**Kick-off: uncrewed boat for hydrographic survey**

Survey firms and water authorities have to chart reservoirs, rivers and harbour edges that are too shallow for a crewed launch. Our dealers want a small remote and self-steering boat for them. It is a premium product: reliability comes before cost, but cost still counts. Plan for 150 boats a year.

**Instruments**
- Standard fit: a 200 kHz echo sounder, 70 mm across, and a four-sensor water-quality head, 76 mm across.
- In their place, a current profiler 177 to 190 mm across, up to 8 kg, on four M6 bolts on a 170 mm circle.
- The sounder needs smooth water. The quality sensors need passing water clear of the hull. Nothing may hang below the hull on landing.

**On the water**
- Survey at 3 m/s, for 3 h on a charge. The data plate is to read 29.6 V, 390 W, 3 h.
- Use the packs that dealers stock: 29.6 V, 20 Ah, 190 x 100 x 100 mm, 3.5 kg.
- Float in 200 mm of water with 8 kg aboard.
- Turn on the spot, and know its heading at rest.
- Show the operator the water all round.
- One hole in the hull must not sink it.

**Handling**
- At most 1.3 m long and 0.7 m wide over everything except removable antennas.
- At most 35 kg without the 8 kg instrument. Any one handle must hold the laden boat.
- A damaged drive is swapped on the bank with hand tools in 15 minutes.

**Environment**
- IP68, fresh and salt water, years of sun, weed, and landings on gravel.

**Our shop**
We are a small-series boatbuilder. Tooling must pay back within 300 boats, and we can give each boat's body one day of skilled hand work at most.

## Design

## What the brief comes down to

- **Energy:** 390 W for 3 h is 1,170 Wh. Two packs hold 2 x 29.6 V x 20 Ah = 1,184 Wh.
- **Lifting:** the boat comes to about 31 kg, and to 34.5 kg with the third pack that it still needs. With 8 kg aboard, one handle then holds 42.5 x 9.81 = 417 N.
- **Thrust:** I lay out each drive's mounts for 185 N. I expect 150 to 165 N at rest.
- **Probe drag:** 110 mm of a 76 mm body under the keel at 3 m/s gives about 0.5 x 1000 x 3² x 0.0084 = 38 N.

## One hull around a hole

| Question | Chosen | Alternative, at the brief's limits | Why it loses |
|---|---|---|---|
| Body | one three-lobed hull, 570 mm beam | two hulls | 700 mm less handles and a 200 mm gap leaves about 205 mm per hull; packs and electronics are split, with twice the hatches to seal |
| Instruments | open well near the middle | pole at the stern | 8 kg at 0.55 m from mid-length trims the boat by 43 N m, against 7 N m in the well, and the pole stands in the propellers' wash |
| Steering | two fixed drives, 300 mm apart | one drive and a rudder | a rudder does nothing at rest |
| Shells | formed plastic sheet | hand-laid laminate | lighter, but it uses up the day of skilled work |

Hull and deck are ASA, which stands sun. A 5 mm sheet stretches about 1.6 times, to a mean wall of 3 mm. They meet in a bonded flange 155 mm above the keel, behind a rubber fender. Deep corners come out thinner, so the hull's threaded inserts stop 0.5 mm short of the skin and clamp the wall on 16 mm flanges.

## The well and its instruments

The well is a tube of 194 mm bore, which leaves 2 mm a side round the largest profiler. Profilers hang from a 4 mm aluminium plate on deck, held by four wing screws.

For the standard fit, a plate on four rods closes the well 1 mm above the keel line. The sounder's face lies flush in it, so smooth water runs past while the quality head is raised. Lowered, the head stands 93 mm straight ahead of the sounder and stirs its water, so the boat sounds and samples by turns; the buyer has still to be asked whether that will do.

The quality head sits under a 76 mm stainless tube held by a two-part collar. Raised, its foot is level with the plate. Lowered by 111 mm, until the tube's cap rests on the collar, the sensors stand 38 to 93 mm under the keel.

## Drives that slide out aft

Each drive is a motor pod with an 80 mm duct behind it, inside a tunnel of the hull. The propeller is 78 mm across and sits directly on the motor shaft, so there is no gearbox to seal. Its tip reaches 89 mm above the keel, below the expected waterline at the stern.

| | Needed | Given |
|---|---|---|
| Torque at 7,500 rpm, at rest | about 1.4 N m (estimate) | 1.5 N m peak, 1.08 N m lasting |
| Current | 1.4 x 785 / 29.6 = 37 A before losses | 60 A controller, 50 A fuse |
| Screws from nose cap to pod | 185 / 3 = 62 N each | M3 in shear |
| Screws from arms to duct | 185 / 4 = 46 N each | M4 in shear |

Full throttle at rest is therefore for short bursts only, and the speed controllers must be set to cut back to 1.08 N m after them.

The thrust line lies 52 mm below the transom's lower edge. That moment, 185 N x 52 mm = 9.6 N m, tries to lift the duct's nose. A printed frame in the tunnel holds the nose 73 mm further forward, with about 130 N; without it the 3 mm bracket would take the moment alone. A sponge seal on the frame keeps the drive from drawing air from the transom. A basket with 7 mm slots keeps weed out.

## Hatches and camera

The fore hatch passes the packs. Its formed lid closes on 10 mm of soft sponge with four knobs. Two torque hinges give 2 x 0.7 = 1.4 N m against about 1.1 N m of lid and camera, so the lid stays where it is left. The aft lid is milled aluminium with six knobs.

The camera pans 180 degrees each way and tilts from -10 to 80 degrees under a clear bubble. Its 12 g module, about 6.5 mm off the tilt axis, needs 0.0008 N m; the geared stepper gives 0.01 N m.

The raised probe hides about 17 degrees dead astern from it, which is 762 x tan 8.5° = 114 mm to each side at the transom. A second, fixed camera in the transom shows them: its view is 120 degrees wide, and spans that gap from 0.1 m behind the boat.

## Staying afloat with a hole

Two tight bulkheads make three bays, and 11.2 litres of foam lie in the end bays. Cables cross the middle bay in two conduits centred 192 mm above the keel, sealed by split glands at their fore ends. A water sensor lies in each bay.

## Materials and processes at 150 a year

| Pieces | Material | Process, and what it asks |
|---|---|---|
| Hull, deck, fore lid | ASA | formed in hollow tools; drafted walls, rounded corners, then trimmed and drilled |
| Bulkheads, pool plate | ABS | cut from flat sheet |
| Well tube, conduits | ABS | stock tube, sawn |
| Aft lid, collar, controller box | aluminium 6061-T6 | milled; no mould |
| Duct, pod, spider, nose cap | aluminium 6061-T6 | turned, all but the nose cap also milled, hard-anodised |
| Shaft, probe tube and cap | stainless steel 316 | turned; shaft seats ground |
| Well plate, brackets, guards, trays | aluminium 5052-H32 | cut, and bent where needed |
| Propellers, tunnel frames, camera housing | PA12 | printed; no tool for shapes with undercuts |
| Skids; nozzles | HDPE; ASA | injection-moulded in small tools, with draft |
| Drum over the well | acetal | turned; the probe's off-centre hole milled |

Bought parts include motors, bearings, shaft seals, packs, speed controllers, hinges, knobs, inspection port, antennas, radar and all sockets.

## Power and cables

The packs work in parallel, each through a 60 A fuse. They are centred 265 mm from the bow, to balance the drives. A contactor cuts both drives when the deck switch or the remote says stop.

The speed controllers lie on an aluminium plate over a 70 x 76 mm window in the hull's floor, with water under it. Radio, positioning receiver and controller hang in the aft hatch on one tray. The leads to the tray's underside hang in loops that let it be lifted 200 mm, to where their plugs can be reached. Two positioning antennas 922 mm apart give heading at rest.

## Assembly and service

1. Fit the hull with inserts, skids, cooling plate, tunnel frames, bulkheads, foam, conduits and battery tray.
2. Fit out the deck and bond it on, then slide the well tube through both shells and bond it.
3. Fit fender, speed controllers and electronics tray.
4. Slide in the finished drives and fit their guards.
5. Add packs, lids, well instruments and probe, then test for leaks.

A drive comes out after one plug and two transom screws. A 130 mm port in the aft bulkhead gives access to the middle bay.

## Check against the brief

| Target | Verdict |
|---|---|
| Sounder, quality head, or profiler to 190 mm | met in size; holes of 71 and 78 mm for sounder and head, 194 mm bore, M6 holes on 170 mm; smooth water at the sounder is to be tested at 3 m/s |
| 8 kg payload | to be tested; 20 N per bolt is little, but the load also passes into the 3 mm deck round the well |
| Nothing below the hull on landing | not shown; with the probe raised, the standard fit ends 1 mm above the keel line, which the scatter of the bonded shells can use up, so rods and pole must be cut to each boat's measured depth; a profiler may reach 226 mm below its plate, and its length is not known yet |
| 3 h at 3 m/s | **missed**: at an estimated 500 W, 90 % of the charge lasts 2.1 h |
| 390 W for 3 h | **missed** with the same 90 % of the charge: 2.7 h; 3.0 h only if the packs are run flat, at about 2.3 m/s (estimate) |
| 200 mm of water, laden | expected draught 141 mm at the stern; to be tested |
| 1.3 x 0.7 m | met; about 1.18 m over the cable loops, 0.63 m over the handles |
| 35 kg | to be weighed; my sum of the pieces is about 31 kg, and about 34.5 kg with a third pack |
| One handle holds the boat | to be tested; it is 39 x 9.81 = 383 N now, and 42.5 x 9.81 = 417 N with a third pack, for which the handles are laid out; a jerk can double that, so the straps are bought for 900 N, and each handle must pass 2 x 417 = 834 N on its deck, or get larger backing plates |
| Turn on the spot; heading at rest | to be tested |
| View all round | to be tested; the transom camera covers the 17 degrees behind the probe, but its lens is only about 70 mm above the laden waterline, where spray may blind it; if so, it must sit higher |
| One hole | expected to float, but steeply trimmed if an end bay is holed; with the fore bay holed and 8 kg aboard it stands on its bow, so more foam forward or packs further aft must be worked out; then to be tested |
| Drive swap in 15 minutes | to be timed |
| IP68 | to be tested; the sponge lid seals are the weak spot, and need more knobs or stiffer rims if they leak; depth and time under water are still to be agreed with the buyer |
| Salt, sun, weed, gravel | to be tested |
| Tooling payback; one day's hand work | not costed; to be timed |

A third pack would give about 3.2 h at 3 m/s if the boat still drew 500 W, but would bring the boat to about 34.5 kg, with hardly any margin to the limit. The boat needs it all the same, with a fuse of its own: 3 h then allows 0.9 x 1.5 x 1,184 / 3 = 533 W, to be measured laden at 3 m/s. If power grows with weight, it draws 500 x 42.5 / 39 = 545 W and lasts 2.9 h, so weight must come off elsewhere. The pack's place, the trim and the one-hole case have to be worked out anew.

## Short of charge

The third pack is not in the model that follows, which still has two. That, the one-hole case and the handles' test at 834 N hold up its release.

design.py (build123d, millimetres) builds the pieces and their assembly, and ends with product, the parts list, where each made piece names the folder of its shop programs. Its other words: bodies: what moves as one, the first standing still; joins: how the copies of a body hold; joints: a tree, each at 0 in the pose drawn; after: joints that move first; holds_by: the pair that keeps a setting, or hand, or load; stops: copies that meet at the end of a range; cables: drawn only; order: each copy with the way it comes from, and how far; show: about six seconds of the product at work; comes_out: pulls right out; carries: the load of its use; yearly: how many are made in a year; spec: the ratings, loads, sizes and flows of such a product; drives: what moves each axis; tools: tool points with their payload; tolerances: datums, sizes and fits that matter, by piece. Part 1 of 5:

FILE: design.py
"""Hydrographic survey boat, 1.1 m, with a moon pool and two plug-in ducted drives. x runs aft from the bow, y to starboard."""
import functools
import math

from build123d import *


# ---- Outline
LENGTH, BEAM, HEIGHT = 1100, 570, 290
WALL = 3
CREASE = 0.75  # of the wall, added to a hollow crease's radius inside: the formed sheet comes out thicker there
JOINT_Z, FLANGE_GLUE = 155, 0.1  # the bonded flange, and the glue line on it
FENDER_W, BUMPER_W, FLANGE_W, FLANGE_R, RAIL_GAP = 15, 18, 11, 3.5, 3
SHEET, TOOL_RIM = 5, FLANGE_W + 9  # hull and deck stretch to 1.6 times their mouths, which leaves a mean wall of 3; the tools end so far beyond the outline
INSERT_FLANGE, INSERT_SINK = 16, 0.5  # the hull's inserts stop short of the skin, so that their screws clamp the wall on the flange even where it has thinned
HALF, STEM_X, TRANSOM_X = BEAM / 2 - FENDER_W, BUMPER_W, LENGTH - FENDER_W
BOW_R, CHEEK_R, FLARE_R, FLARE_X, QUARTER_R = 300, 55, 1000, 560, 52
BUMPER_X, BUMPER_SLANT, BUMPER_GROOVE, LUG_X, LUG_Y = 225, 50, (6.5, 8.5, 1.5), 30, 106  # groove: its walls from the deck, its depth

# ---- Deck
DECK_DRAFT, DECK_RAKE, SHOULDER_R = 4, 7, 10
LEDGE_Z, LEDGE_X, LEDGE_BREAK, LEDGE_BOW_Z = 251, 350, (115, 240), 203  # ahead of its break the ledge falls away to the bow
FORE_INSET, FORE_DRAFT, FORE_SLOPE = 32, 12, 1.5
FORE_Z, FORE_X, NOSE_Z = 273, 470, 250  # the fore deck passes FORE_Z at FORE_X
FORE_RAMP_X, FORE_RAMP = 536, 26
AFT_RAMP_X, AFT_Z, AFT_CREST_X, AFT_R, AFT_FALL = (712, 752), 274, 775, 2050, 6.5
STEP_X, STEP_Y, STEP_Z = 1012, 130, 236
PAD_Z, PAD_X, PAD_HALF = 268, (30, 162), (56, 64)
WELL_X, WELL_SIZE, WELL_Z, WELL_R, WELL_DRAFT = 640, (244, 266), 226, 24, 5
PLINTH_Z, AFT_LID_X, PLINTH_SIZE = 278, 879, (204, 338)
STERN_PAD_Z, STERN_PAD_R = 270, 45.5
GNSS_X = (106, 1028)
LID_X, LID_HALF, LID_BELLY, LID_CORNER, LID_HEIGHT, LID_SINK = (177, 464), (124, 200), (290, 170), 28, 21, 3.5
LID_FACETS = [((188, 56), (240, 146)), ((399, 181), (455, 135))]  # the lines beyond which the lid's corners are sunk
KNOB_SPACER = 2.5  # a washer on the coaming, which the fore lid is drawn down on
LID_SWELL = 0.2  # the fore lid is a shallow draw, and comes out so much thicker than the wall
COAMING_H, COAMING_INSET = LID_HEIGHT - LID_SINK - WALL - KNOB_SPACER, 8

# ---- Hull
HULL_DRAFT, HULL_RAKE, BILGE_R = 14, 17, 14
BOTTOM_X, BOTTOM_Z, BOTTOM_RISE = 520, 27, 2
CHINE_BOW_Z, CHINE_X, CHINE_Z = 140, (240, 440), (60, 45)
KEEL_PLAN = [(50, 114, 62), (300, 186, 900), (625, 186, 150), (785, 104, 150)]  # the centre hull at KEEL_TOP, which runs on as a skeg between the drives
KEEL_TOP, KEEL_DRAFT, KEEL_R = 140, 10, 22
KEEL_BOW_Z, KEEL_X, KEEL_END_X = 17, 170, 1018
DRIVE_X, DRIVE_Y, DRIVE_Z = 993, 150, 50  # the duct's mouth
TUNNEL_HALF, TUNNEL_Z, TUNNEL_X, TUNNEL_RAMP, TUNNEL_R, TUNNEL_DRAFT = 50, 102, 882, 40, 20, 5

# ---- Inside the hull, all of it
POOL_D, POOL_WALL, POOL_HOLE, POOL_RING = 194, 3, 201, (200.4, 220, 8)  # takes current profilers of 177 to 190; ring: bore, outside, height
BULKHEAD_X, BULKHEAD_T, GLUE_LINE = (524, 773), 3, 0.5  # they part the hull into three tight bays
CONDUIT_Y, CONDUIT_Z, CONDUIT_D, CONDUIT_WALL, CONDUIT_END = 130, 192, 40, 1.5, 5  # two tubes take the cables through the middle bay, above its flooded waterline
CONDUIT_L = BULKHEAD_X[1] - BULKHEAD_X[0] + BULKHEAD_T + 2 * CONDUIT_END
CONDUIT_LEADS = {"port plus": (-140, 183, 5.5), "port minus": (-133.5, 180, 5.5), "starboard plus": (-126.5, 180, 5.5), "starboard minus": (-120, 183, 5.5), "pack": (-142, 192, 4.5), "switch": (-139, 201, 4),
                 "bow lamp": (-132, 205, 3), "contactor": (-118, 192, 3), "fore leak": (-122, 200, 3), "radar": (122, 184, 5), "gnss": (138, 192, 4), "camera": (124, 200, 4)}  # y, z, diameter
WELL_LEAD_Z, LEAK_LEAD, GROMMET_HOLE = 188, (-96, 165), 9  # in the aft bulkhead
GLAND_RIB, GROMMET_GRIP = 1.3, 0.5  # so much larger than their holes, a side
INSPECTION_Z, INSPECTION_D, BUNG_AT, BUNG_D = 120, (130, 140, 170), (24, 13), 12  # the middle bay's port (opening, hole, flange) and its drain, in the aft bulkhead
BAY_VENTS = ((-75, 205), (-40, 208))  # y and z in the fore and in the aft bulkhead
FLOATS = {"side": ((234, 100, 110), 202, 160), "wing": ((270, 80, 84), 152, 112), "cross": ((84, 210, 136), 0, 82)}  # size, y, z
STAY_X, STAY_EYE, STAY_SWING = (198.5, 252), (9, 30, 6), 80  # the stay's eyes, under the coaming and under the fore lid
TRAY_T, TRAY_R, CHOCK_SIZE, CHOCK_AT = 2, 2, (38, 60, 10), ((-38, 65), 50)  # chocks: x and y from the packs' middle
PACK_PAD, PACK_PAD_X = (20, 170, 5), 80  # two rubber strips carry the packs clear of the tray's screws
PACK_X, PACK_Y, PACK_SIZE, STRAP_X, STRAP_W = 265, 51, (190, 100, 100), 55, 25  # this far forward the packs trim the boat
PACK_TRAY, PACK_TRAY_H, PACK_TRAY_GAP, STRAP_SLOT = (192, 204), (24, 44), 8, (28, 4, 28)  # inside sizes; slot: length, width, height
PACK_FLARE, FLARE_ANGLE, FUSE_SHELF, TRAY_WINDOW = 12, 30, (170, 60), (17, 56, 150)  # shelf: its aft edge and its height; window: x, length, width
FUSE_X = 139  # on the fuse shelf, from the packs' middle
SHELF_Z, SHELF_SIZE, SHELF_STRAP, SHELF_FLANGE, SHELF_SCREWS = 148, (128, 232), 80, 135, (50, 256)  # the tray that hangs in the aft hatch
COOLER_SIZE, COOLER_WINDOW, COOLER_R = (116, 116), (70, 76), 10  # the plate in the skeg's floor, and the part of it that the water touches
COOLER_SCREWS, COOLER_HOLE, BED_T, BED_SPACER = 51, 3.8, 1.5, 7  # elastic bed and wide holes take the 0.2 that plate and hull slip over 40 K
DRAIN_Z, DRAIN_FLANGE, DRAIN_BARREL, DRAIN_PITCH = 29, (60, 22, 3), 16, 42
UNITS = {"fuses": (-38, 84, 48), "contactor": (56, 44, 44), "router": (-72, 76, 70), "gnss": (50, 70, 44), "port esc": (-24, 76, 44), "starboard esc": (24, 76, 44)}  # y, length, width
EAR, EAR_T = 7, 3  # from a unit's end to its stud
LEAK_AT, LEAK_SIZE = ((400, 0, 0), (975, 0, 0), (761.5, -30, -90)), (30, 14, 8)  # a water sensor on the floor of the fore, the aft and the middle bay: x, y, turn
DIODE_AT, DIODE_SIZE = (10, 170), (24, 64, 32)  # the charging line's ideal diode, on the fore bulkhead
POWER_Y, POWER_SIZE, POWER_HOLES, STANDOFF_H = -50, (110, 90), (100, 80), 10
BOX_Y, BOX_SIZE, BOX_R, BOX_WALL, BOX_FLOOR, BOX_FEET, BOX_SCREWS = 40, (110, 140, 42), 6, 3, 4, (44, 70), (98, 128)
BOX_GASKET_T, BOX_GASKET_ROOM = 1, 0.8
CONTROL_SIZE, CONTROL_HOLES, BOARD_T, BOARD_R, SPACER_H, MOUNT_H = (84, 104), (74, 94), 1.6, 3, 8, 15
BOX_SOCKETS = dict(zip(("probe", "power", "sounder", "radar", "port esc", "router", "starboard esc", "gnss"), [(x, y) for x in (-24, 24) for y in (-42, -14, 14, 42)]))
POWER_PLUGS = {"pack": (18, -36), "switch": (-46, -20), "fore leak": (-46, -6), "middle leak": (-46, 3), "aft leak": (-46, 12), "bow lamp": (-46, 24),
               "port lamp": (47, -26), "contactor": (47, -9), "starboard lamp": (47, 8), "router": (47, 25), "controller": (-2.5, 38)}
STATUS_LED = (-12.4, 8)
RADAR_X, RADAR_Z, RADAR_SIZE, RADAR_SCREWS = 62, 218, (18, 72, 52), 44

# ---- On deck
FORE_KNOBS = [(x, s * y) for x, y in ((201, 110), (439, 172)) for s in (-1, 1)]
AFT_KNOBS = [(AFT_LID_X + i * x, y) for x, y in ((80, -137), (89, 0), (80, 137)) for i in (-1, 1)]
AFT_LID_SIZE, AFT_LID_R = (200, 316), 28
AFT_HATCH, AFT_HATCH_R, AFT_POCKET, AFT_POCKET_R = (140, 236), 12, (140, 276), 38  # the lid's pocket also covers the ledges that the tray hangs on
# The lids' gaskets are extra-soft closed-cell EPDM sponge, ASTM D1056 2A0, drawn at their free thickness about the middle of their gaps
GASKET_T, GASKET_W, GASKET_ROOM = 5, 8, 3  # it stays squeezed by a quarter where the plinth sags between the knobs
FORE_GASKET_T, FORE_GASKET_ROOM = 10, LID_HEIGHT - WALL - COAMING_H  # it stays squeezed by a quarter where lid and coaming bow apart between the knobs
SEAL_WASHER_T, SEAL_WASHER_ROOM = 1.5, 1.3
BONDED_SEAL = (3.1, 7.5, 1)  # a steel ring that carries the screw's load, with a rubber lip inside it
HINGE_X, HINGE_Y, HINGE_Z, HINGE_PITCH, HINGE_HOLE_X, HINGE_HOLE_Z, HATCH_SWING = 470, 92, 7, 18, 8, 12.5, 100
GNSS_D, GNSS_DOME, GNSS_SCREWS = 88, (67, 22), 52
WINDOW_X, WINDOW_SIZE, WINDOW_T, WINDOW_SLOT = 46, (20, 84), 1.5, (10, 66)
ANTENNA_X, ANTENNA_Y, ANTENNA_SPLAY, ANTENNA_KNEE, ANTENNA_L, ANTENNA_D = 980, 221, 2.8, 28, 404, 22
FITTING_X, FITTING_Y, TETHER = 498, 179, 24
PLUG_X, PLUG_Y, PLUG_Z = 1040, 180, 13
LAMP_X, LAMP_Z = 949, 224
HANDLE_X, HANDLE_Z, HANDLE_SPAN, BOW_HANDLE_Y, BOW_HANDLE_Z = 640, 203, 102, 94, 188
PLATE_SIZE, PLATE_T, PLATE_PITCH, WEB_T = (32, 38), 3, 14, 1.5
CLINCH = (5.4, 7.9, 2)  # a clinch nut M4: shank, body, height
SKID_X, SKID_Y, SKID_R, SKID_W = (560, 872), (219, 216), 52, 24
SKID_PITCH, SKID_WALL, SKID_FLOOR = 40, 3, 4
HEEL_Y, HEEL_W, HEEL_T, HEEL_END, HEEL_TOP, HEEL_SCREW_Z = 45, 15, 14, 1086, 116, (72, 106)  # two blocks behind the skeg, on which the boat stands when its bow is lifted

# ---- Camera, from the top of the fore lid
CAMERA_X, CAMERA_D, CAMERA_BASE_H, SKIRT_TOP, BUBBLE_R, TILT_Z = 323, 122, 22, 40, 36, 59
CAMERA_FLOOR, CAMERA_SCREWS, RING_SCREWS, RING_SEAT, CAMERA_LEAD_X = 3, 70, 43, 4.2, 36
CAMERA_BACKING, CAMERA_BACKING_T = (44, 61), 4  # the radii of the ring that keeps the lid flat under the base's O-ring
CAMERA_SEALS, CORD = (110, 117), 2  # the O-rings' bores and cord
BUBBLE_GASKET, BUBBLE_GASKET_T, BUBBLE_GASKET_ROOM = (36, 50), 3, 2  # sponge, squeezed by a third
PAN_BEARING_Z, YOKE_Z, FORK, TILT_EARS = 27.5, 35.5, (12.5, 16), 8.5

# ---- Well, from the top of its plate
WELL_PLATE, WELL_PLATE_T, WING_SCREWS, WING_WASHER, WELL_SOCKET = (234, 256), 4, (206, 214), (6.4, 12, 1.6), (108, 66)
KEEPER_SIZE, KEEPER_T, M12_FLAT = (21, 154), 2, 5  # a strip under the deck holds both sockets by their flats
DRUM_D, DRUM_H, DRUM_TOP, DRUM_FOOT = 208, 75, 8, 1
DRUM_WALL, DRUM_RIM = 4, (8, 20)  # the rim that takes the screws: width, height
PROFILER_PCD, PROFILER_BOLT = 170, 6.6  # four M6 bolts for a current profiler, which hangs in the pool in place of probe and sounder
POOL_PLATE_D, POOL_PLATE_T, POOL_PLATE_Z, ROD_D = POOL_D - 2, 5, 1, 10  # the plate that shuts the pool at the keel hangs on four rods from those bolts' holes
PROBE_X, PROBE_D, PROBE_Z, PROBE_POSTS, HEAD_L = -47, 76, (87, 446), 54, 86  # the foot of its guard fills the hole in the pool's plate
PROBE_TUBE, PROBE_WALL, PROBE_SEATS, HEAD_TOP = 1.5, 1.3, (23, 7), 170  # the wall as bought and as bored, and the depths of both bores
PROBE_MOUTH, PROBE_RELIEF, PROBE_SCREW_Z, PROBE_SEAL, PROBE_GROOVE_Z = 74.2, 10, 6, (70, 2), (14.5, 17.2)  # the mouth is wider than the O-ring (bore, cord) until it has passed the screws' holes
COLLAR_D, COLLAR_H, COLLAR_FOOT, COLLAR_SLIT, COLLAR_SCREWS, PINCH_Y, PINCH_Z = 88, 24, 5.8, 1, (38, 102), 52, 18
COLLAR_RELIEF, COLLAR_SLOT, SLEEVE_H = 0.25, (8, 6.3), 6  # the bore takes the tube at its largest; the aft half slides on sleeves that are taller than its foot
COLLAR_WASHER = (4.3, 12, 1.6)  # thick enough to bridge the slot
COLLAR_LIP, CAP_D = (85, 6), 80  # lip: diameter, height; the cap's rim comes down on it when the probe is lowered
GRIP_X, GRIP_SPAN, GRIP_H = 20, 104, 38
POLE_X, POLE_D, POLE_BORE, SOUNDER_D, SOUNDER_H = 46, 25, 14, 70, 42

# ---- Drive, along its shaft from the duct's mouth
DUCT_BORE, DUCT_D, DUCT_L, DUCT_FLAT, DUCT_NOSE, DUCT_BAND, DUCT_TAIL = 80, 92, 66, 45, 9, 34, (88, 85, 10)  # tail: barrel, spigot, its length
NOZZLE_D, NOZZLE_END = 60, 104
POD_D, POD_BORE, POD_L, SPIGOT, POD_SCREW_Z = 46, 40, 126, 15, 4.2
POD_MOUTH, POD_RELIEF, POD_LAND = 41.4, (6.8, 8.7), 39  # the mouths are wider than the O-rings until these have passed the screws' holes; the stator stops on the land
POD_LEAD_Z, POD_BAND, POD_FLAT, ELBOW_SEAL, ELBOW_OUT = -104, (54, 20), 25.2, (13, 1.5), (18, 10.5)  # the lead's port, M12 x 1; band: diameter, length
MOTOR_Z, IRON_L, WINDING_L = -54, 64, 74
GROOVE_D, GROOVE_Z = 37, (9.8, 12.5)  # for an O-ring 37 x 2
ARM_T, ARM_Z, ARM_ROOT_R, SPIDER_END, SEAL_D, SEAL_W = 7, 10, 4.5, 28, 16, 5
ARM_EDGES, BEVEL_AT = ((4, 3.5, 90), (18, -6, 60)), (27, 4)  # leading and trailing edge: z, then depth and angle of its bevels; these run out so far along the arm and beside it
SHAFT_D, SHAFT_BODY, BEARING_D, BEARING_W, END_PLAY = 8, 10, 22, 7, 0.3  # bearings 608
SEAT_R, RUN_R = (SHAFT_D + 0.004) / 2, (SHAFT_D - 0.04) / 2  # the bearings' k5 seats, and the length under the seals, which the aft bearing passes freely
PROP_D, PROP_PITCH, PROP_Z, PROP_SEAT, PIN_Z, SHAFT_END = 78, 54, (29, 53), 7, 32, 64  # the propeller's seat is thinner than the seals' lips, which pass the pin's hole untouched
MOUNT_Z, MOUNT_Y, BRACKET_T, BRACKET_R, BRACKET_W, BRACKET_SCREW, BRACKET_TOP = (16, 28), 6.5, 3, 3, 56, (19, 122), 134
LEAD_D, LEAD_AT, TIE_Z, TIE_SLOT, TIE_SIZE = 11, (35, 40), (40, 60), (21.5, 6, 3), (4.8, 1.2)  # the lead lies outboard of the shaft and above it; slot: y, length, width
FRAME_Z, FRAME_PLAY, FRAME_SCREW_Y = (-18, 6), 0.3, 38  # the frame that shuts the tunnel round the duct
TUNNEL_SEAL_T, TUNNEL_SEAL_GRIP = 3, (1, 0.4)  # sponge on the frame's aft face; its holes are so much tighter, a side, than duct and lead
GUARD_T, GUARD_W, GUARD_X, GUARD_Z, GUARD_SCREW = 3, 104, (779, 800, 850), 5, (787, 25)
GUARD_SLOTS, GUARD_BRIDGE, CHEEK_SLOT_Z, CHEEK_X = (7, 12, 7), 8, (20.5, 31), 806  # slots: count, pitch, width


# ======== Ways of drawing
BELOW, ABOVE = (Align.CENTER, Align.CENTER, Align.MAX), (Align.CENTER, Align.CENTER, Align.MIN)
SIDES = (-1, 1)


def tan(angle):
    return math.tan(math.radians(angle))


def cos(angle):
    return math.cos(math.radians(angle))


def sin(angle):
    return math.sin(math.radians(angle))


def plan(grow=0.0, aft=TRANSOM_X, corner=QUARTER_R):
    """The boat's outline at the joint, grown all round: bow arc, cheeks, flares, straight sides, transom."""
    bow, flare = Vector(STEM_X + BOW_R, 0), Vector(FLARE_X, HALF - FLARE_R)
    a, b, gap = BOW_R - CHEEK_R, FLARE_R - CHEEK_R, (flare - bow).length
    along, way = (a * a - b * b + gap * gap) / (2 * gap), (flare - bow).normalized()
    cheek = bow + way * along + Vector(way.Y, -way.X) * math.sqrt(a * a - along * along)
    p = bow + (cheek - bow).normalized() * (BOW_R + grow)
    q = flare + (cheek - flare).normalized() * (FLARE_R + grow)
    flip = lambda v: Vector(v.X, -v.Y)
    with BuildSketch(mode=Mode.PRIVATE) as outline:
        with BuildLine():
            ThreePointArc(flip(p), (STEM_X - grow, 0), p)
            for s, start, end in ((1, p, q), (-1, flip(p), flip(q))):
                RadiusArc(start, end, s * (CHEEK_R + grow))
                RadiusArc(end, (FLARE_X, s * (HALF + grow)), s * (FLARE_R + grow))
            Polyline((FLARE_X, HALF + grow), (aft + grow, HALF + grow), (aft + grow, -HALF - grow), (FLARE_X, -HALF - grow))
        make_face()
        if corner:
            fillet(outline.vertices().group_by(Axis.X)[-1], corner + grow)
    return outline.face() if outline.face().normal_at().Z > 0 else -outline.face()


def rounded(points, inset=0.0):
    """A face through corners (u, v) or (u, v, radius), set in by inset."""
    corners = [Vector(*p[:2]) for p in points]
    turn = math.copysign(1, sum(a.cross(b).Z for a, b in zip(corners, corners[1:] + corners[:1])))
    spans = []
    for k, (corner, point) in enumerate(zip(corners, points)):
        a, b = (corner - corners[k - 1]).normalized(), (corners[(k + 1) % len(corners)] - corner).normalized()
        corner += Vector(-a.Y - b.Y, a.X + b.X) * (turn * inset / (1 + a.dot(b)))
        radius = max(point[2] - inset * turn * math.copysign(1, a.cross(b).Z), 0) if len(point) > 2 else 0
        leg = radius * abs(a.cross(b).Z) / (1 + a.dot(b))
        spans.append((corner - a * leg, a, corner + b * leg))
    edges = []
    for k, (start, way, end) in enumerate(spans):
        edges += [Edge.make_line(spans[k - 1][2], start)] if (start - spans[k - 1][2]).length > 1e-6 else []
        edges += [Edge.make_tangent_arc(start, way, end)] if (end - start).length > 1e-6 else []
    face = Face(Wire(edges))
    return face if face.normal_at().Z > 0 else -face


def disc(radius):
    return Face(Wire.make_circle(radius))


def across(profile, half=400):
    """A side profile (x, z) drawn right across the boat."""
    return Solid.extrude(Plane.XZ.offset(-half) * profile, (0, -2 * half, 0))


def drafted(face, z0, z1, draft):
    """A block on the face, from z0 to z1, that narrows by the draft."""
    block = Solid.extrude(Pos(0, 0, z0) * face, (0, 0, z1 - z0))
    sides = [f for f in block.faces() if abs(f.normal_at().Z) < 0.5]
    return block.draft(sides, Plane((0, 0, z0), z_dir=(0, 0, z1 - z0)), draft)


def creases(shape):
    """The edges at which the faces of a shape meet at an angle."""
    sides = {}
    for face in shape.faces():
        for edge in face.edges():
            sides.setdefault(edge, []).append(face)
    return ShapeList(e for e, f in sides.items() if len(f) == 2 and f[0].normal_at(e @ 0.5).dot(f[1].normal_at(e @ 0.5)) < 0.999)


def mound(face, z0, z1, draft, radius):
    """A drafted block with its far edge rounded."""
    block = drafted(face, z0, z1, draft)
    return block.fillet(radius, block.edges().group_by(Axis.Z)[-1 if z1 > z0 else 0])


def wall_block(t, z1, draft, rake):
    """The sides of deck or hull from the joint to z1, set in by t."""
    up = 1 if z1 > JOINT_Z else -1
    z0 = JOINT_Z - up * 10
    with BuildPart(mode=Mode.PRIVATE) as block:
        add(drafted(plan(10 * tan(draft) - t / cos(draft), LENGTH + 100, 0), z0, z1, draft))
        split(bisect_by=Plane((TRANSOM_X - t / cos(rake), 0, JOINT_Z), z_dir=(cos(rake), 0, up * sin(rake))), keep=Keep.BOTTOM)
        fillet([e for e in creases(block.part) if abs(e.tangent_at(0.5).Z) > 0.5], QUARTER_R - 2 - t)
    return block.part


def both_sides(points):
    """Corners on the starboard side, and back along the port side."""
    return [*points, *[(p[0], -p[1], *p[2:]) for p in reversed(points)]]


def lid_plan(inset=0.0):
    """The fore lid from above."""
    return rounded(both_sides([(LID_X[0], LID_HALF[0], LID_CORNER), (*LID_BELLY, 500), (LID_X[1], LID_HALF[1], LID_CORNER)]), inset)


def box_plan(x, size, radius, inset=0.0):
    return rounded([(x + i * size[0] / 2, j * size[1] / 2, radius) for i, j in ((-1, -1), (1, -1), (1, 1), (-1, 1))], inset)


def side_plan(inset, x0, x1):
    """The flares and straight sides alone, set in, from x0 to x1."""
    reach = HALF - FLARE_R + math.sqrt((FLARE_R - inset) ** 2 - (FLARE_X - x0) ** 2)
    with BuildSketch(mode=Mode.PRIVATE) as outline:
        with BuildLine():
            for s in (1, -1):
                RadiusArc((x0, s * reach), (FLARE_X, s * (HALF - inset)), s * (FLARE_R - inset))
            Line((x0, reach), (x0, -reach))
            Polyline((FLARE_X, HALF - inset), (x1, HALF - inset), (x1, inset - HALF), (FLARE_X, inset - HALF))
        make_face()
    return outline.face()


def within(shape, x=(-1e4, 1e4), y=(0, 1e4), z=(-1e4, 1e4)):
    """The creases of a shape whose middles lie in these ranges, on both sides of the boat."""
    return [e for e in creases(shape) for p in [e @ 0.5] if x[0] < p.X < x[1] and y[0] <= abs(p.Y) < y[1] and z[0] < p.Z < z[1]]


@functools.cache
def deck_body(t):
    """The deck as a solid, its skin set in by t."""
    low, front, back = JOINT_Z - 30, 0, LENGTH - 8
    fore_top = lambda x: FORE_Z + (x - FORE_X) * tan(FORE_SLOPE)
    bend = AFT_CREST_X + AFT_R * tan(AFT_FALL / 2)
    ledge = rounded([(front - 10, low), (back + t, low), (back + t, AFT_Z - (back + t - bend) * tan(AFT_FALL)), (bend, AFT_Z, AFT_R), (AFT_RAMP_X[1], AFT_Z, 30),
                     (AFT_RAMP_X[0], LEDGE_Z, 25), (LEDGE_X, LEDGE_Z, 4000), (*LEDGE_BREAK, 40), (front - 10, LEDGE_BOW_Z)], t)
    fore = rounded([(front - 20, 190), (FORE_RAMP_X + (fore_top(FORE_RAMP_X) - 190) / tan(FORE_RAMP), 190), (FORE_RAMP_X, fore_top(FORE_RAMP_X), 30), (130, fore_top(130), 900), (front - 20, NOSE_Z)], t)
    with BuildPart(mode=Mode.PRIVATE) as tier:
        add(drafted(side_plan(FORE_INSET - (LEDGE_Z - 200) * tan(FORE_DRAFT) + t / cos(FORE_DRAFT), front - 10 + t, 720), 200, 285, FORE_DRAFT))
        add(across(fore), mode=Mode.INTERSECT)
        fillet(within(tier.part, (20, 700), (60, 300), (205, 300)), SHOULDER_R + 1 - t)
    with BuildPart(mode=Mode.PRIVATE) as deck:
        add(across(ledge, 330))
        add(tier.part)
        split(bisect_by=Plane.YZ.offset(front + 12))
        fillet(within(deck.part, (20, 700), (0, 300), (200, 300)), 5 + CREASE * t)
        for s in (-1, 1):  # the stepped stern corners
            notch = rounded([(STEP_X, s * STEP_Y, 16), (back + 60, s * STEP_Y, 16), (back + 60, s * 390, 16), (STEP_X, s * 390, 16)], -t / cos(10) - (50 - 10) * tan(10))
            add(mound(notch, STEP_Z + 50, STEP_Z - t, 10, 4 + CREASE * t), mode=Mode.SUBTRACT)
        fillet(within(deck.part, (900, back - 5), (100, 320), (STEP_Z + 3, 300)), SHOULDER_R + 1 - t)
        add(wall_block(t, 300, DECK_DRAFT, DECK_RAKE), mode=Mode.INTERSECT)
        fillet(within(deck.part, z=(200, 300)), SHOULDER_R - t)
    return deck.part


def blended(body, feature, radius, mode=Mode.ADD):
    """The feature added to the body, or cut from it, with the new creases rounded."""
    old = [e @ 0.5 for e in creases(body)]
    body = (body + feature if mode == Mode.ADD else body - feature).solid()
    box = feature.bounding_box()
    new = [e for e in creases(body) for p in [e @ 0.5] if all(a - 0.1 < v < b + 0.1 for a, v, b in zip(box.min, p, box.max)) and all((p - q).length > 0.01 for q in old)]
    return body.fillet(radius, new)


def flanged(body, t, up):
    """The body standing on the sheet that it is drawn from."""
    level = JOINT_Z + up * (WALL - t) + FLANGE_GLUE * (up > 0)
    sheet = Solid.extrude(Pos(LENGTH / 2, 0, level) * Face.make_rect(LENGTH + 120, BEAM + 120), (0, 0, -up * 40))
    body = (body + sheet).solid()
    return body.fillet(FLANGE_R + CREASE * t, within(body, (-20, LENGTH + 20), (0, BEAM / 2 + 20), (level - 0.1, level + 0.1)))


FORE_DECK = Location((FORE_X, 0, FORE_Z), (0, -FORE_SLOPE, 0)) * Location((-FORE_X, 0, 0))  # z = 0 on the fore deck
BOTTOM = Location((BOTTOM_X, 0, BOTTOM_Z), (0, -BOTTOM_RISE, 0)) * Location((-BOTTOM_X, 0, 0))  # z = 0 on the hull's bottom


def floor_z(x):
    return BOTTOM_Z + (x - BOTTOM_X) * tan(BOTTOM_RISE)


@functools.cache
def deck_skin(t):
    """The deck with its well, the pads of both domes, the aft lid's plinth and the fore lid's coaming, set in by t."""
    well = box_plan(WELL_X, WELL_SIZE, WELL_R, -t - (300 - WELL_Z) * tan(WELL_DRAFT))
    nose = rounded(both_sides([(PAD_X[0], PAD_HALF[0], 12), (PAD_X[1], PAD_HALF[1], 36)]), t)
    stern = rounded(both_sides([(AFT_LID_X, STERN_PAD_R, 10), (GNSS_X[1] + STERN_PAD_R, STERN_PAD_R, STERN_PAD_R - 0.5)]), t)
    deck = blended(deck_body(t), mound(well, 300, WELL_Z - t, WELL_DRAFT, 4 + CREASE * t), 7 - t, Mode.SUBTRACT)
    for raised in (mound(nose, 235, PAD_Z - t, 4, 6 - t),
                   mound(box_plan(AFT_LID_X, PLINTH_SIZE, 30, t - 25 * tan(8)), PLINTH_Z - 25, PLINTH_Z - t, 8, 6 - t),
                   mound(stern, 240, STERN_PAD_Z - t, 3, 6 - t),
                   FORE_DECK * mound(lid_plan(COAMING_INSET + t - 8 * tan(6)), -8, COAMING_H - t, 6, 5.5 - t)):
        deck = blended(deck, raised, 3.5 + CREASE * t)
    return flanged(deck, t, 1)


@functools.cache
def hull_skin(t):
    """The three-lobed hull with its skeg and two drive tunnels, set in by t."""
    rocker = rounded([(-30, CHINE_BOW_Z), (CHINE_X[0], CHINE_Z[0], 500), (CHINE_X[1], CHINE_Z[1], 200), (BOTTOM_X - 10, floor_z(BOTTOM_X - 10), 100), (LENGTH + 20, floor_z(LENGTH + 20)), (LENGTH + 20, 200), (-30, 200)], t)
    heel = KEEL_END_X + 150 * tan(HULL_RAKE)
    keel = rounded([(-30, KEEL_BOW_Z), (KEEL_X, 0, 900), (KEEL_END_X, 0, KEEL_R + 2), (heel, 150), (heel, 200), (-30, 200)], t)
    mouth = TUNNEL_X - (TUNNEL_Z + 30) / tan(TUNNEL_RAMP)
    roof = rounded([(mouth, -30), (TUNNEL_X, TUNNEL_Z, 80), (LENGTH + 40, TUNNEL_Z), (LENGTH + 40, -30)], -t)
    with BuildPart(mode=Mode.PRIVATE) as centre:
        add(drafted(rounded(both_sides([*KEEL_PLAN, (heel, KEEL_PLAN[-1][1])]), t / cos(KEEL_DRAFT)), KEEL_TOP, -5, KEEL_DRAFT))
        add(across(keel), mode=Mode.INTERSECT)
        fillet(within(centre.part, z=(-1, 85)), KEEL_R - t)
    with BuildPart(mode=Mode.PRIVATE) as pan:
        add(wall_block(t, 10, HULL_DRAFT, HULL_RAKE))
        add(across(rocker), mode=Mode.INTERSECT)
        fillet(within(pan.part, z=(0, JOINT_Z)), BILGE_R - t)
    hull = flanged(blended(pan.part.solid(), centre.part.solid(), 5 + CREASE * t), t, -1)
    for s in SIDES:
        with BuildPart(mode=Mode.PRIVATE) as tunnel:
            add(drafted(Pos(950, s * DRIVE_Y) * Face.make_rect(600, 2 * (TUNNEL_HALF + t + (DRIVE_Z + 20) * tan(TUNNEL_DRAFT))), -20, 120, TUNNEL_DRAFT))
            add(across(roof), mode=Mode.INTERSECT)
            fillet(within(tunnel.part, (mouth + 40, LENGTH + 20), z=(-10, 120)), TUNNEL_R + t)
        hull = blended(hull, tunnel.part, 6 - t, Mode.SUBTRACT)
    return hull


@functools.cache
def lid_skin(t):
    """The fore lid, a shallow cap with its four corners sunk, set in by t."""
    top = LID_HEIGHT - t
    with BuildPart(mode=Mode.PRIVATE) as lid:
        add(drafted(lid_plan(t - 10 * tan(4)), -10, top, 4))
        facet = rounded([(-12, LID_HEIGHT), (0, LID_HEIGHT, 5), (5, LID_HEIGHT - LID_SINK, 2), (90, LID_HEIGHT - LID_SINK), (90, 40), (-12, 40)], -t)
        for a, b in LID_FACETS:
            for s in SIDES:
                middle, way = Vector(a[0] + b[0], s * (a[1] + b[1])) / 2, Vector(b[0] - a[0], s * (b[1] - a[1])).normalized()
                add(Plane(middle, x_dir=Vector(-way.Y, way.X) * s, z_dir=(0, 0, 1)) * across(facet, 110), mode=Mode.SUBTRACT)
        fillet(within(lid.part, z=(0, 40)), 4 - t)
    return lid.part.solid()


def shell(skin):
    """The formed wall between a skin and the same skin set in, trimmed at the flange."""
    return ((skin(0) & Solid.extrude(Pos(0, 0, -10) * plan(FLANGE_W), (0, 0, 320))) - skin(WALL)).solid()


def section(*points):
    """A half section through corners (r, z) or (r, z, radius), to be revolved about z."""
    return Plane.XZ * rounded(list(points))


def bent(line, thickness, radius):
    """The section of a strip whose underside runs along the line (x, z), bent to that inside radius."""
    points, under, over = [Vector(*p) for p in line], [], []
    for k, p in enumerate(points):
        a, b = (p - points[k - 1] if k else points[1] - p).normalized(), (points[k + 1] - p if k + 1 < len(points) else p - points[k - 1]).normalized()
        q, left = p + Vector(-a.Y - b.Y, a.X + b.X) * (thickness / (1 + a.dot(b))), a.cross(b).Z > 0
        bend = 0 < k < len(points) - 1
        under.append((p.X, p.Y, *[radius + thickness * left] * bend))
        over.append((q.X, q.Y, *[radius + thickness * (not left)] * bend))
    return rounded(under + over[::-1])


def frame(origin, z, x=None):
    """The place at origin whose z points along z."""
    return Location(Plane(origin, x_dir=x, z_dir=z))


def radial(radius, angle, z):
    """A place on a cylinder, with z pointing out of it."""
    return frame((radius * cos(angle), radius * sin(angle), z), (cos(angle), sin(angle), 0), (0, 0, 1))


def corners(size, x=0.0, y=0.0):
    return [(x + i * size[0] / 2, y + j * size[1] / 2) for i in SIDES for j in SIDES]


def spot(place, *point):
    return tuple((place * Pos(*point)).position)


def way(place, *direction):
    return tuple((place * Pos(*direction)).position - place.position)


FLIP = Rot(180, 0, 0)
PITCH = {2: 0.4, 3: 0.5, 4: 0.7, 5: 0.8, 6: 1}


def hole(place, d, depth, sink=0):
    """A drilled hole that enters at the place and runs down its z."""
    return {"place": place, "d": d, "depth": depth, "sink": sink, "tap": 0}


def tapped(place, size, depth):
    return {"place": place, "d": size - PITCH[size], "depth": depth + 3 * PITCH[size], "sink": 0, "tap": size, "tap_depth": depth}


def drilled(holes):
    """What the drill, tap and countersink take out for these holes."""
    out = []
    for h in holes:
        r, mouth = h["d"] / 2, max(h["d"], h["tap"], h["sink"]) / 2
        steps = [(r, r - mouth)] if h["sink"] else [(mouth, -h["tap_depth"]), (r, -h["tap_depth"])] if h["tap"] else []
        shape = section((0, 0.6), (mouth, 0.6), *[(mouth, 0)] * bool(h["sink"]), *steps, (r, -h["depth"]), (0, -h["depth"] - r / tan(59)))
        out.append(h["place"] * Solid.revolve(shape, 360, Axis.Z))
    return out


# ======== Places on the shells: z points out of the skin
def on_side(s, x, z):
    return frame((x, s * (HALF - (z - JOINT_Z) * tan(DECK_DRAFT)), z), (0, s * cos(DECK_DRAFT), sin(DECK_DRAFT)), (-s, 0, 0))


def on_bow(y, z):
    radius, turn = BOW_R - (z - JOINT_Z) * tan(DECK_DRAFT), math.degrees(math.asin(y / BOW_R))
    return frame((STEM_X + BOW_R - radius * cos(turn), radius * sin(turn), z), (-cos(turn) * cos(DECK_DRAFT), sin(turn) * cos(DECK_DRAFT), sin(DECK_DRAFT)), (-sin(turn), -cos(turn), 0))


def transom_x(z):
    return TRANSOM_X - (JOINT_Z - z) * tan(HULL_RAKE)


def skeg_x(z):
    return KEEL_END_X + z * tan(HULL_RAKE)


def astern(x, y, z):
    """A place on the transom, or on the skeg's end, which is raked like it."""
    return frame((x, y, z), (cos(HULL_RAKE), 0, -sin(HULL_RAKE)), (0, 1, 0))


ANTENNA_RAKE = math.degrees(math.asin((ANTENNA_X - AFT_CREST_X) / AFT_R))
ANTENNA_SEATS = [Location((ANTENNA_X, s * ANTENNA_Y, AFT_Z - AFT_R * (1 - cos(ANTENNA_RAKE))), (0, ANTENNA_RAKE, 0)) for s in SIDES]
ANTENNA_LEAN = Pos(0, 0, ANTENNA_KNEE) * Rot(ANTENNA_SPLAY, 0, 0) * Pos(0, 0, -ANTENNA_KNEE)
ANTENNAS = [ANTENNA_SEATS[0], ANTENNA_SEATS[1] * Rot(0, 0, 180)]
GNSS_SEATS = [Pos(GNSS_X[0], 0, PAD_Z), Pos(GNSS_X[1], 0, STERN_PAD_Z)]
GNSS_HOLES = [seat * Pos(x, y, 0) for seat in GNSS_SEATS for x, y in corners((GNSS_SCREWS, GNSS_SCREWS))]
FITTING_SEATS = [FORE_DECK * Pos(FITTING_X, s * FITTING_Y, 0) for s in SIDES]
PLUG_SEATS = [Pos(PLUG_X, s * PLUG_Y, STEP_Z) for s in SIDES]
LAMP_SEATS = [on_side(s, LAMP_X, LAMP_Z) for s in SIDES]
HANDLE_SEATS = [on_side(s, HANDLE_X, HANDLE_Z) for s in SIDES]
PLATE_SEATS = [seat * Pos(i * HANDLE_SPAN / 2, 0, 0) for seat in HANDLE_SEATS for i in SIDES] + [on_bow(s * BOW_HANDLE_Y, BOW_HANDLE_Z) for s in SIDES]
BACKING_SEATS = [seat * Pos(0, 0, -WALL - (k > 3) * PLATE_SIZE[0] ** 2 / (8 * (BOW_R - 2 * WALL))) * FLIP for k, seat in enumerate(PLATE_SEATS)]
PLATE_HOLES = [Pos(i * PLATE_PITCH / 2, 0, 0) for i in SIDES]
HINGE_SEATS = [FORE_DECK * Pos(HINGE_X, s * HINGE_Y, 0) for s in SIDES]
HINGE_HOLES = [seat * Pos(HINGE_HOLE_X, i * HINGE_PITCH / 2, 0) for seat in HINGE_SEATS for i in SIDES]
LID_BACK = frame((LID_X[1] - HINGE_HOLE_Z * tan(4), 0, HINGE_HOLE_Z), (cos(4), 0, sin(4)), (0, 1, 0))  # on the fore lid's aft face
LID_HINGE_HOLES = [LID_BACK * Pos(s * HINGE_Y + i * HINGE_PITCH / 2, 0, 0) for s in SIDES for i in SIDES]
FORE_INSERTS = [FORE_DECK * Pos(x, y, COAMING_H) for x, y in FORE_KNOBS]
AFT_INSERTS = [Pos(x, y, PLINTH_Z) for x, y in AFT_KNOBS]
WELL_INSERTS = [Pos(x, y, WELL_Z) for x, y in corners(WING_SCREWS, WELL_X)]
WELL_SOCKETS = [Pos(WELL_X + WELL_SOCKET[0], s * WELL_SOCKET[1], WELL_Z) for s in SIDES]
TRANSOM_INSERTS = [astern(transom_x(BRACKET_SCREW[1]), s * DRIVE_Y + i * BRACKET_SCREW[0], BRACKET_SCREW[1]) for s in SIDES for i in SIDES]
HEEL_INSERTS = [astern(transom_x(z), s * HEEL_Y, z) for s in SIDES for z in HEEL_SCREW_Z]
GUARD_INSERTS = [BOTTOM * Pos(GUARD_SCREW[0], s * DRIVE_Y + i * GUARD_SCREW[1], 0) * FLIP for s in SIDES for i in SIDES]
SKID_SEATS = [BOTTOM * Pos(x, s * y, 0) for x, y in zip(SKID_X, SKID_Y) for s in SIDES]
SKID_INSERTS = [seat * Pos(i * SKID_PITCH / 2, 0, 0) * FLIP for seat in SKID_SEATS for i in SIDES]
DRAIN_SEAT = astern(skeg_x(DRAIN_Z), 0, DRAIN_Z)  # the aft bay drains here when the bow is lifted
DRAIN_INSERTS = [DRAIN_SEAT * Pos(s * DRAIN_PITCH / 2, 0, 0) for s in SIDES]
HULL_INSERTS = TRANSOM_INSERTS + GUARD_INSERTS + SKID_INSERTS + HEEL_INSERTS + DRAIN_INSERTS
COOLER_BOLTS = [(i * COOLER_SCREWS, j * COOLER_SCREWS) for i in (-1, 0, 1) for j in (-1, 0, 1) if i or j]
COOLER_SEATS = [Pos(AFT_LID_X + x, y, 0) * FLIP for x, y in COOLER_BOLTS]
SHELF_INSERTS = [Pos(x, y, PLINTH_Z) for x, y in corners(SHELF_SCREWS, AFT_LID_X)]
VENT_SEAT, SPEAKER_SEAT, STERN_CAMERA = [frame((TRANSOM_X - 55 * tan(DECK_RAKE), y, JOINT_Z + 55), (cos(DECK_RAKE), 0, sin(DECK_RAKE)), (0, 1, 0)) for y in (70, -70, 0)]
CAMERA = FORE_DECK * Pos(CAMERA_X, 0, LID_HEIGHT)
WELL = Pos(WELL_X, 0, WELL_Z + WELL_PLATE_T)
DRIVES = [frame((DRIVE_X, s * DRIVE_Y, DRIVE_Z), (1, 0, 0), (0, 0, 1)) for s in SIDES]  # z aft along the shaft, x up

THROUGH = WALL + 1
HULL_HOLES = [*[hole(p, 8.1, THROUGH) for p in HULL_INSERTS], hole(DRAIN_SEAT, DRAIN_BARREL + 0.2, THROUGH), *[hole(p, 3.4, THROUGH, 6.7) for p in COOLER_SEATS]]
DECK_HOLES = [*[hole(p, 9.1, THROUGH) for p in FORE_INSERTS + AFT_INSERTS + WELL_INSERTS], *[hole(p, 12.2, THROUGH) for p in GNSS_SEATS + WELL_SOCKETS + [VENT_SEAT]],
              *[hole(p, 16.2, THROUGH) for p in ANTENNA_SEATS + PLUG_SEATS], *[hole(p, 22.2, THROUGH) for p in FITTING_SEATS + [SPEAKER_SEAT, STERN_CAMERA]], *[hole(p, 8.2, THROUGH) for p in LAMP_SEATS],
              *[hole(p, 8.1, THROUGH) for p in SHELF_INSERTS], *[hole(p, 4.5, THROUGH) for p in [seat * h for seat in PLATE_SEATS for h in PLATE_HOLES]],
              *[hole(p, 3.4, THROUGH) for p in GNSS_HOLES + HINGE_HOLES + [seat * Pos(-TETHER, 0, 0) for seat in FITTING_SEATS]]]
LID_HOLES = [*[hole(Pos(x, y, LID_HEIGHT - LID_SINK), 6.6, THROUGH) for x, y in FORE_KNOBS], hole(Pos(CAMERA_X + CAMERA_LEAD_X, 0, LID_HEIGHT), 10, THROUGH),
             *[hole(Pos(x, y, LID_HEIGHT), 3.4, THROUGH) for x, y in corners((CAMERA_SCREWS, CAMERA_SCREWS), CAMERA_X)], *[hole(p, 3.4, THROUGH) for p in LID_HINGE_HOLES]]


# ======== Hull and deck
def hatch_plan(inset):
    """The fore hatch, inside the lid's sunk corners."""
    (a, b), (c, d) = LID_FACETS
    return rounded(both_sides([(*a, 32), (b[0], b[1] - 6, 32), (LID_BELLY[0], LID_BELLY[1] - 10, 200), (c[0], c[1], 32), (d[0] - 3, d[1], 32)]), inset)


def deck_openings():
    """Both hatches, the moon pool and the slot under the nose window, each as a face at the height of its rim."""
    return [Pos(0, 0, FORE_Z + COAMING_H) * hatch_plan(16), Pos(0, 0, PLINTH_Z) * box_plan(AFT_LID_X, AFT_HATCH, AFT_HATCH_R),
            Pos(WELL_X, 0, WELL_Z) * disc(POOL_HOLE / 2), Pos(0, 0, PAD_Z) * box_plan(WINDOW_X, WINDOW_SLOT, 4.5)]


def hull_openings():
    """The moon pool, and the window under the cooling plate."""
    return [Pos(WELL_X, 0, 0) * disc(POOL_HOLE / 2), box_plan(AFT_LID_X, COOLER_WINDOW, COOLER_R)]


def make_hull():
    with BuildPart() as hull:
        add(shell(hull_skin))
        for opening in hull_openings():
            extrude(opening, THROUGH, both=True, mode=Mode.SUBTRACT)
        add(drilled(HULL_HOLES), mode=Mode.SUBTRACT)
    return hull.part


def make_deck():
    with BuildPart() as deck:
        add(shell(deck_skin))
        for opening in deck_openings():
            extrude(opening, 12, both=True, mode=Mode.SUBTRACT)
        add(drilled(DECK_HOLES), mode=Mode.SUBTRACT)
    return deck.part


def make_fore_lid():
    with BuildPart() as lid:
        add(lid_skin(0) - lid_skin(WALL))
        split(bisect_by=Plane.XY.offset(1))
        add(drilled(LID_HOLES), mode=Mode.SUBTRACT)
    return lid.part


def rail(width, z0, z1, radius):
    """A round-nosed band all round the boat, slotted for the bonded flanges."""
    with BuildPart(mode=Mode.PRIVATE) as band:
        extrude(Pos(0, 0, z0) * plan(width), z1 - z0)
        fillet(creases(band.part), radius)
        extrude(Pos(0, 0, z0) * plan(RAIL_GAP), z1 - z0, mode=Mode.SUBTRACT)
        extrude(Pos(0, 0, JOINT_Z) * plan(FLANGE_W), WALL, both=True, mode=Mode.SUBTRACT)
    return band.part


BUMPER_END = Plane((BUMPER_X, 0, JOINT_Z), z_dir=(cos(BUMPER_SLANT), 0, -sin(BUMPER_SLANT)))

BUMPER_Z = (JOINT_Z - 17, JOINT_Z + 13)


def make_fender():
    with BuildPart() as fender:
        add(rail(FENDER_W, JOINT_Z - 11, JOINT_Z + 7, 6))
        with BuildPart(mode=Mode.PRIVATE) as bead:
            extrude(Pos(0, 0, JOINT_Z + 5) * plan(8), 6)
            fillet(bead.edges().group_by(Axis.Z)[-1], 3)
            extrude(Pos(0, 0, JOINT_Z + 5) * plan(RAIL_GAP), 6, mode=Mode.SUBTRACT)
        add(bead.part)
        split(bisect_by=BUMPER_END)
    return fender.part


def make_bow_bumper():
    with BuildPart() as bumper:
        add(rail(BUMPER_W, *BUMPER_Z, 11))
        extrude(Pos(0, 0, BUMPER_Z[1]) * (plan(BUMPER_GROOVE[1]) - plan(BUMPER_GROOVE[0])), BUMPER_GROOVE[2], both=True, mode=Mode.SUBTRACT)
        split(bisect_by=BUMPER_END, keep=Keep.BOTTOM)
        for s in SIDES:  # two buffers under the cheeks
            add(Pos(LUG_X, s * LUG_Y, JOINT_Z - 8) * Rot(0, 0, -s * 21) * mound(box_plan(0, (12, 30), 5.5), 0, -32, 2, 4))
    return bumper.part


def skid_body(t, x):
    """The lower part of a round-edged disc with drafted cheeks, set in by t. From the hull's bottom at x it reaches the ground."""
    r, hub, rim = SKID_R - t, SKID_W / 2 + 1.2 - t, SKID_W / 2 - 1.5 - t
    wheel = Solid.revolve(section((0, -hub), (r, -rim, 8 - t), (r, rim, 8 - t), (0, hub)), 360, Axis.Z)
    return (Pos(0, 0, (SKID_R - floor_z(x)) / cos(BOTTOM_RISE)) * Rot(90, 0, 0) * Rot(0, 0, 90) * wheel).split(Plane.XY, Keep.BOTTOM)


def skid(x):
    """A hollow skid with two ribbed wells, in which the heads of its screws lie clear of the ground."""
    with BuildPart() as body:
        with GridLocations(SKID_PITCH, 0, 2, 1):
            Cone(8, 7, SKID_R, align=BELOW)
            add(drafted(Face.make_rect(8, SKID_W + 6), 0, -SKID_R, -1))
        add(skid_body(1, x), mode=Mode.INTERSECT)
        add(skid_body(0, x) - skid_body(SKID_WALL, x))
        with GridLocations(SKID_PITCH, 0, 2, 1):
            Cone(2.85, 2.75, SKID_FLOOR, align=BELOW, mode=Mode.SUBTRACT)
            with Locations((0, 0, -SKID_FLOOR)):
                Cone(5.9, 5, SKID_R, align=BELOW, mode=Mode.SUBTRACT)
    return body.part


def make_skid():
    return skid(SKID_X[0])


def make_aft_skid():
    return skid(SKID_X[1])


HEEL_HOLES = [hole(astern(transom_x(z), 0, z) * Pos(0, 0, HEEL_T), 5.5, HEEL_T + 1) for z in HEEL_SCREW_Z]


def heel_profile():
    """The heel block from the side: it bears on the skeg's end and on the transom, and its sole is level with the keel."""
    back, step = lambda z: transom_x(z) + HEEL_T / cos(HULL_RAKE), floor_z(KEEL_END_X)
    return rounded([(skeg_x(0), 0, 8), (HEEL_END, 0, 10), (HEEL_END, 20, 10), (back(step + 8), step + 8, 20), (back(HEEL_TOP), HEEL_TOP, 5), (transom_x(HEEL_TOP), HEEL_TOP),
                    (transom_x(step - 1), step - 1, 3), (skeg_x(step - 8), step - 8, 2)])


def make_heel_block():
    with BuildPart() as block:
        add(across(heel_profile(), HEEL_W / 2))
        add(drilled(HEEL_HOLES), mode=Mode.SUBTRACT)
    return block.part


def tube(d, wall, length):
    with BuildPart() as length_of_tube:
        Cylinder(d / 2, length, align=ABOVE)
        Hole(d / 2 - wall)
    return length_of_tube.part


WELL_TUBE_L = WELL_Z - 1


def make_well_tube():
    """It slides through both shells and their rings after these are bonded, so its length takes up no scatter of theirs."""
    return tube(POOL_D + 2 * POOL_WALL, POOL_WALL, WELL_TUBE_L)


def make_well_ring():
    return tube(POOL_RING[1], (POOL_RING[1] - POOL_RING[0]) / 2, POOL_RING[2])


def make_conduit():
    return tube(CONDUIT_D, CONDUIT_WALL, CONDUIT_L)


INSIDE = WALL + GLUE_LINE  # from the skin to a bulkhead's edge


def hull_side(z, x):
    """Half the width inside the hull or the deck at that height, less a glue line."""
    return HALF - max(FLARE_X - x, 0) ** 2 / (2 * FLARE_R) - (JOINT_Z - z) * tan(HULL_DRAFT if z < JOINT_Z else -DECK_DRAFT) - INSIDE


def keel_side(z, x):
    """The same inside the centre hull: amidships, or where it runs out into the skeg."""
    (x0, wide, _), (x1, narrow, radius) = KEEL_PLAN[-2:]
    lean, run_out = (KEEL_TOP - z) * tan(KEEL_DRAFT) + INSIDE, x1 + radius * math.tan(math.atan2(wide - narrow, x1 - x0) / 2)
    return (wide if x < x0 else narrow + (run_out - x) ** 2 / (2 * (radius + lean))) - lean


def bulkhead(x, under_deck, holes=()):
    """A tight wall across the boat (its x is the boat's y, its y the height) that follows the hull, and then these corners under the deck. Holes: y, z, diameter."""
    bilge = floor_z(x + BULKHEAD_T) + INSIDE
    half = [(keel_side(WALL, x + BULKHEAD_T), WALL, KEEL_R - WALL + 1), (keel_side(bilge, x + BULKHEAD_T), bilge, 8), (hull_side(bilge, x), bilge, BILGE_R - WALL), (hull_side(JOINT_Z, x), JOINT_Z), *under_deck]
    with BuildPart() as plate:
        extrude(rounded([*half, *[(-p[0], *p[1:]) for p in reversed(half)]]), BULKHEAD_T)
        for y, z, d in [*[(s * CONDUIT_Y, CONDUIT_Z, CONDUIT_D + 0.4) for s in SIDES], *holes]:
            with Locations((y, z, BULKHEAD_T)):
                Hole(d / 2)
    return plate.part


def make_fore_bulkhead():
    x = BULKHEAD_X[0]
    ledge, top, floor = LEDGE_Z - INSIDE, FORE_Z + (x - FORE_X) * tan(FORE_SLOPE) - INSIDE, WELL_Z - WALL
    tier = lambda z: hull_side(JOINT_Z, x) - FORE_INSET - (z - LEDGE_Z) * tan(FORE_DRAFT)
    well = lambda z: WELL_SIZE[1] / 2 - WELL_R + math.sqrt((WELL_R + INSIDE + (z - WELL_Z) * tan(WELL_DRAFT)) ** 2 - (WELL_X - WELL_SIZE[0] / 2 + WELL_R - x - BULKHEAD_T) ** 2)
    return bulkhead(x, [(hull_side(ledge, x), ledge, SHOULDER_R - WALL), (tier(ledge), ledge, 8), (tier(top), top, SHOULDER_R - 2), (well(top), top, 4), (well(floor), floor - GLUE_LINE, 6),
                        (WELL_SIZE[1] / 2 - WELL_R - 10, floor - GLUE_LINE), (WELL_SIZE[1] / 2 - WELL_R - 15, floor)], [(*BAY_VENTS[0], 12.2)])


def make_aft_bulkhead():
    """Through its port a hand reaches the well's seams and sockets, and its bung drains the middle bay. Three leads pass it in sealing grommets, and the bay breathes through a membrane."""
    x, top, plinth = BULKHEAD_X[1], AFT_Z - WALL, PLINTH_SIZE[1] / 2  # the deck bears on it beside the plinth
    holes = [*[(s * WELL_SOCKET[1], WELL_LEAD_Z, GROMMET_HOLE) for s in SIDES], (*LEAK_LEAD, GROMMET_HOLE), (0, INSPECTION_Z, INSPECTION_D[1] + 0.4), (*BUNG_AT, BUNG_D), (*BAY_VENTS[1], 12.2)]
    return bulkhead(x, [(hull_side(top, x), top, SHOULDER_R - WALL), (plinth + 5, top), (plinth, top - 2 * GLUE_LINE)], holes)


def make_inspection_ring():
    bore, spigot_r, flange = [d / 2 for d in INSPECTION_D]
    with BuildPart() as ring:
        revolve(section((bore, -10), (spigot_r, -10), (spigot_r, 0), (flange, 0), (flange, 4, 2), (bore, 4)), Axis.Z)
    return ring.part


def make_inspection_lid():
    """It screws down on an O-ring of its own, by a bar in its dished face."""
    r = INSPECTION_D[0] / 2
    with BuildPart() as lid:
        revolve(section((0, -9), (r, -9), (r, 4), (r + 6, 4), (r + 6, 7, 2), (r / 2, 7), (r / 2 - 3, -6.5), (0, -6.5)), Axis.Z)
        with Locations((0, 0, -7)):
            Box(r + 2, 5, 13, align=ABOVE)
    return lid.part


def make_bung():
    r = BUNG_D / 2
    with BuildPart() as bung:
        revolve(section((0, -9), (r - 1, -9), (r + 0.8, -BULKHEAD_T - 1), (r + 0.1, -BULKHEAD_T - 0.2), (r + 0.1, 0), (r + 2.5, 0), (r + 2.5, 3), (0, 3)), Axis.Z)
        add(across(rounded([(-6, 3), (6, 3), (7, 14, 3), (-7, 14, 3)]), 1.5))
    return bung.part
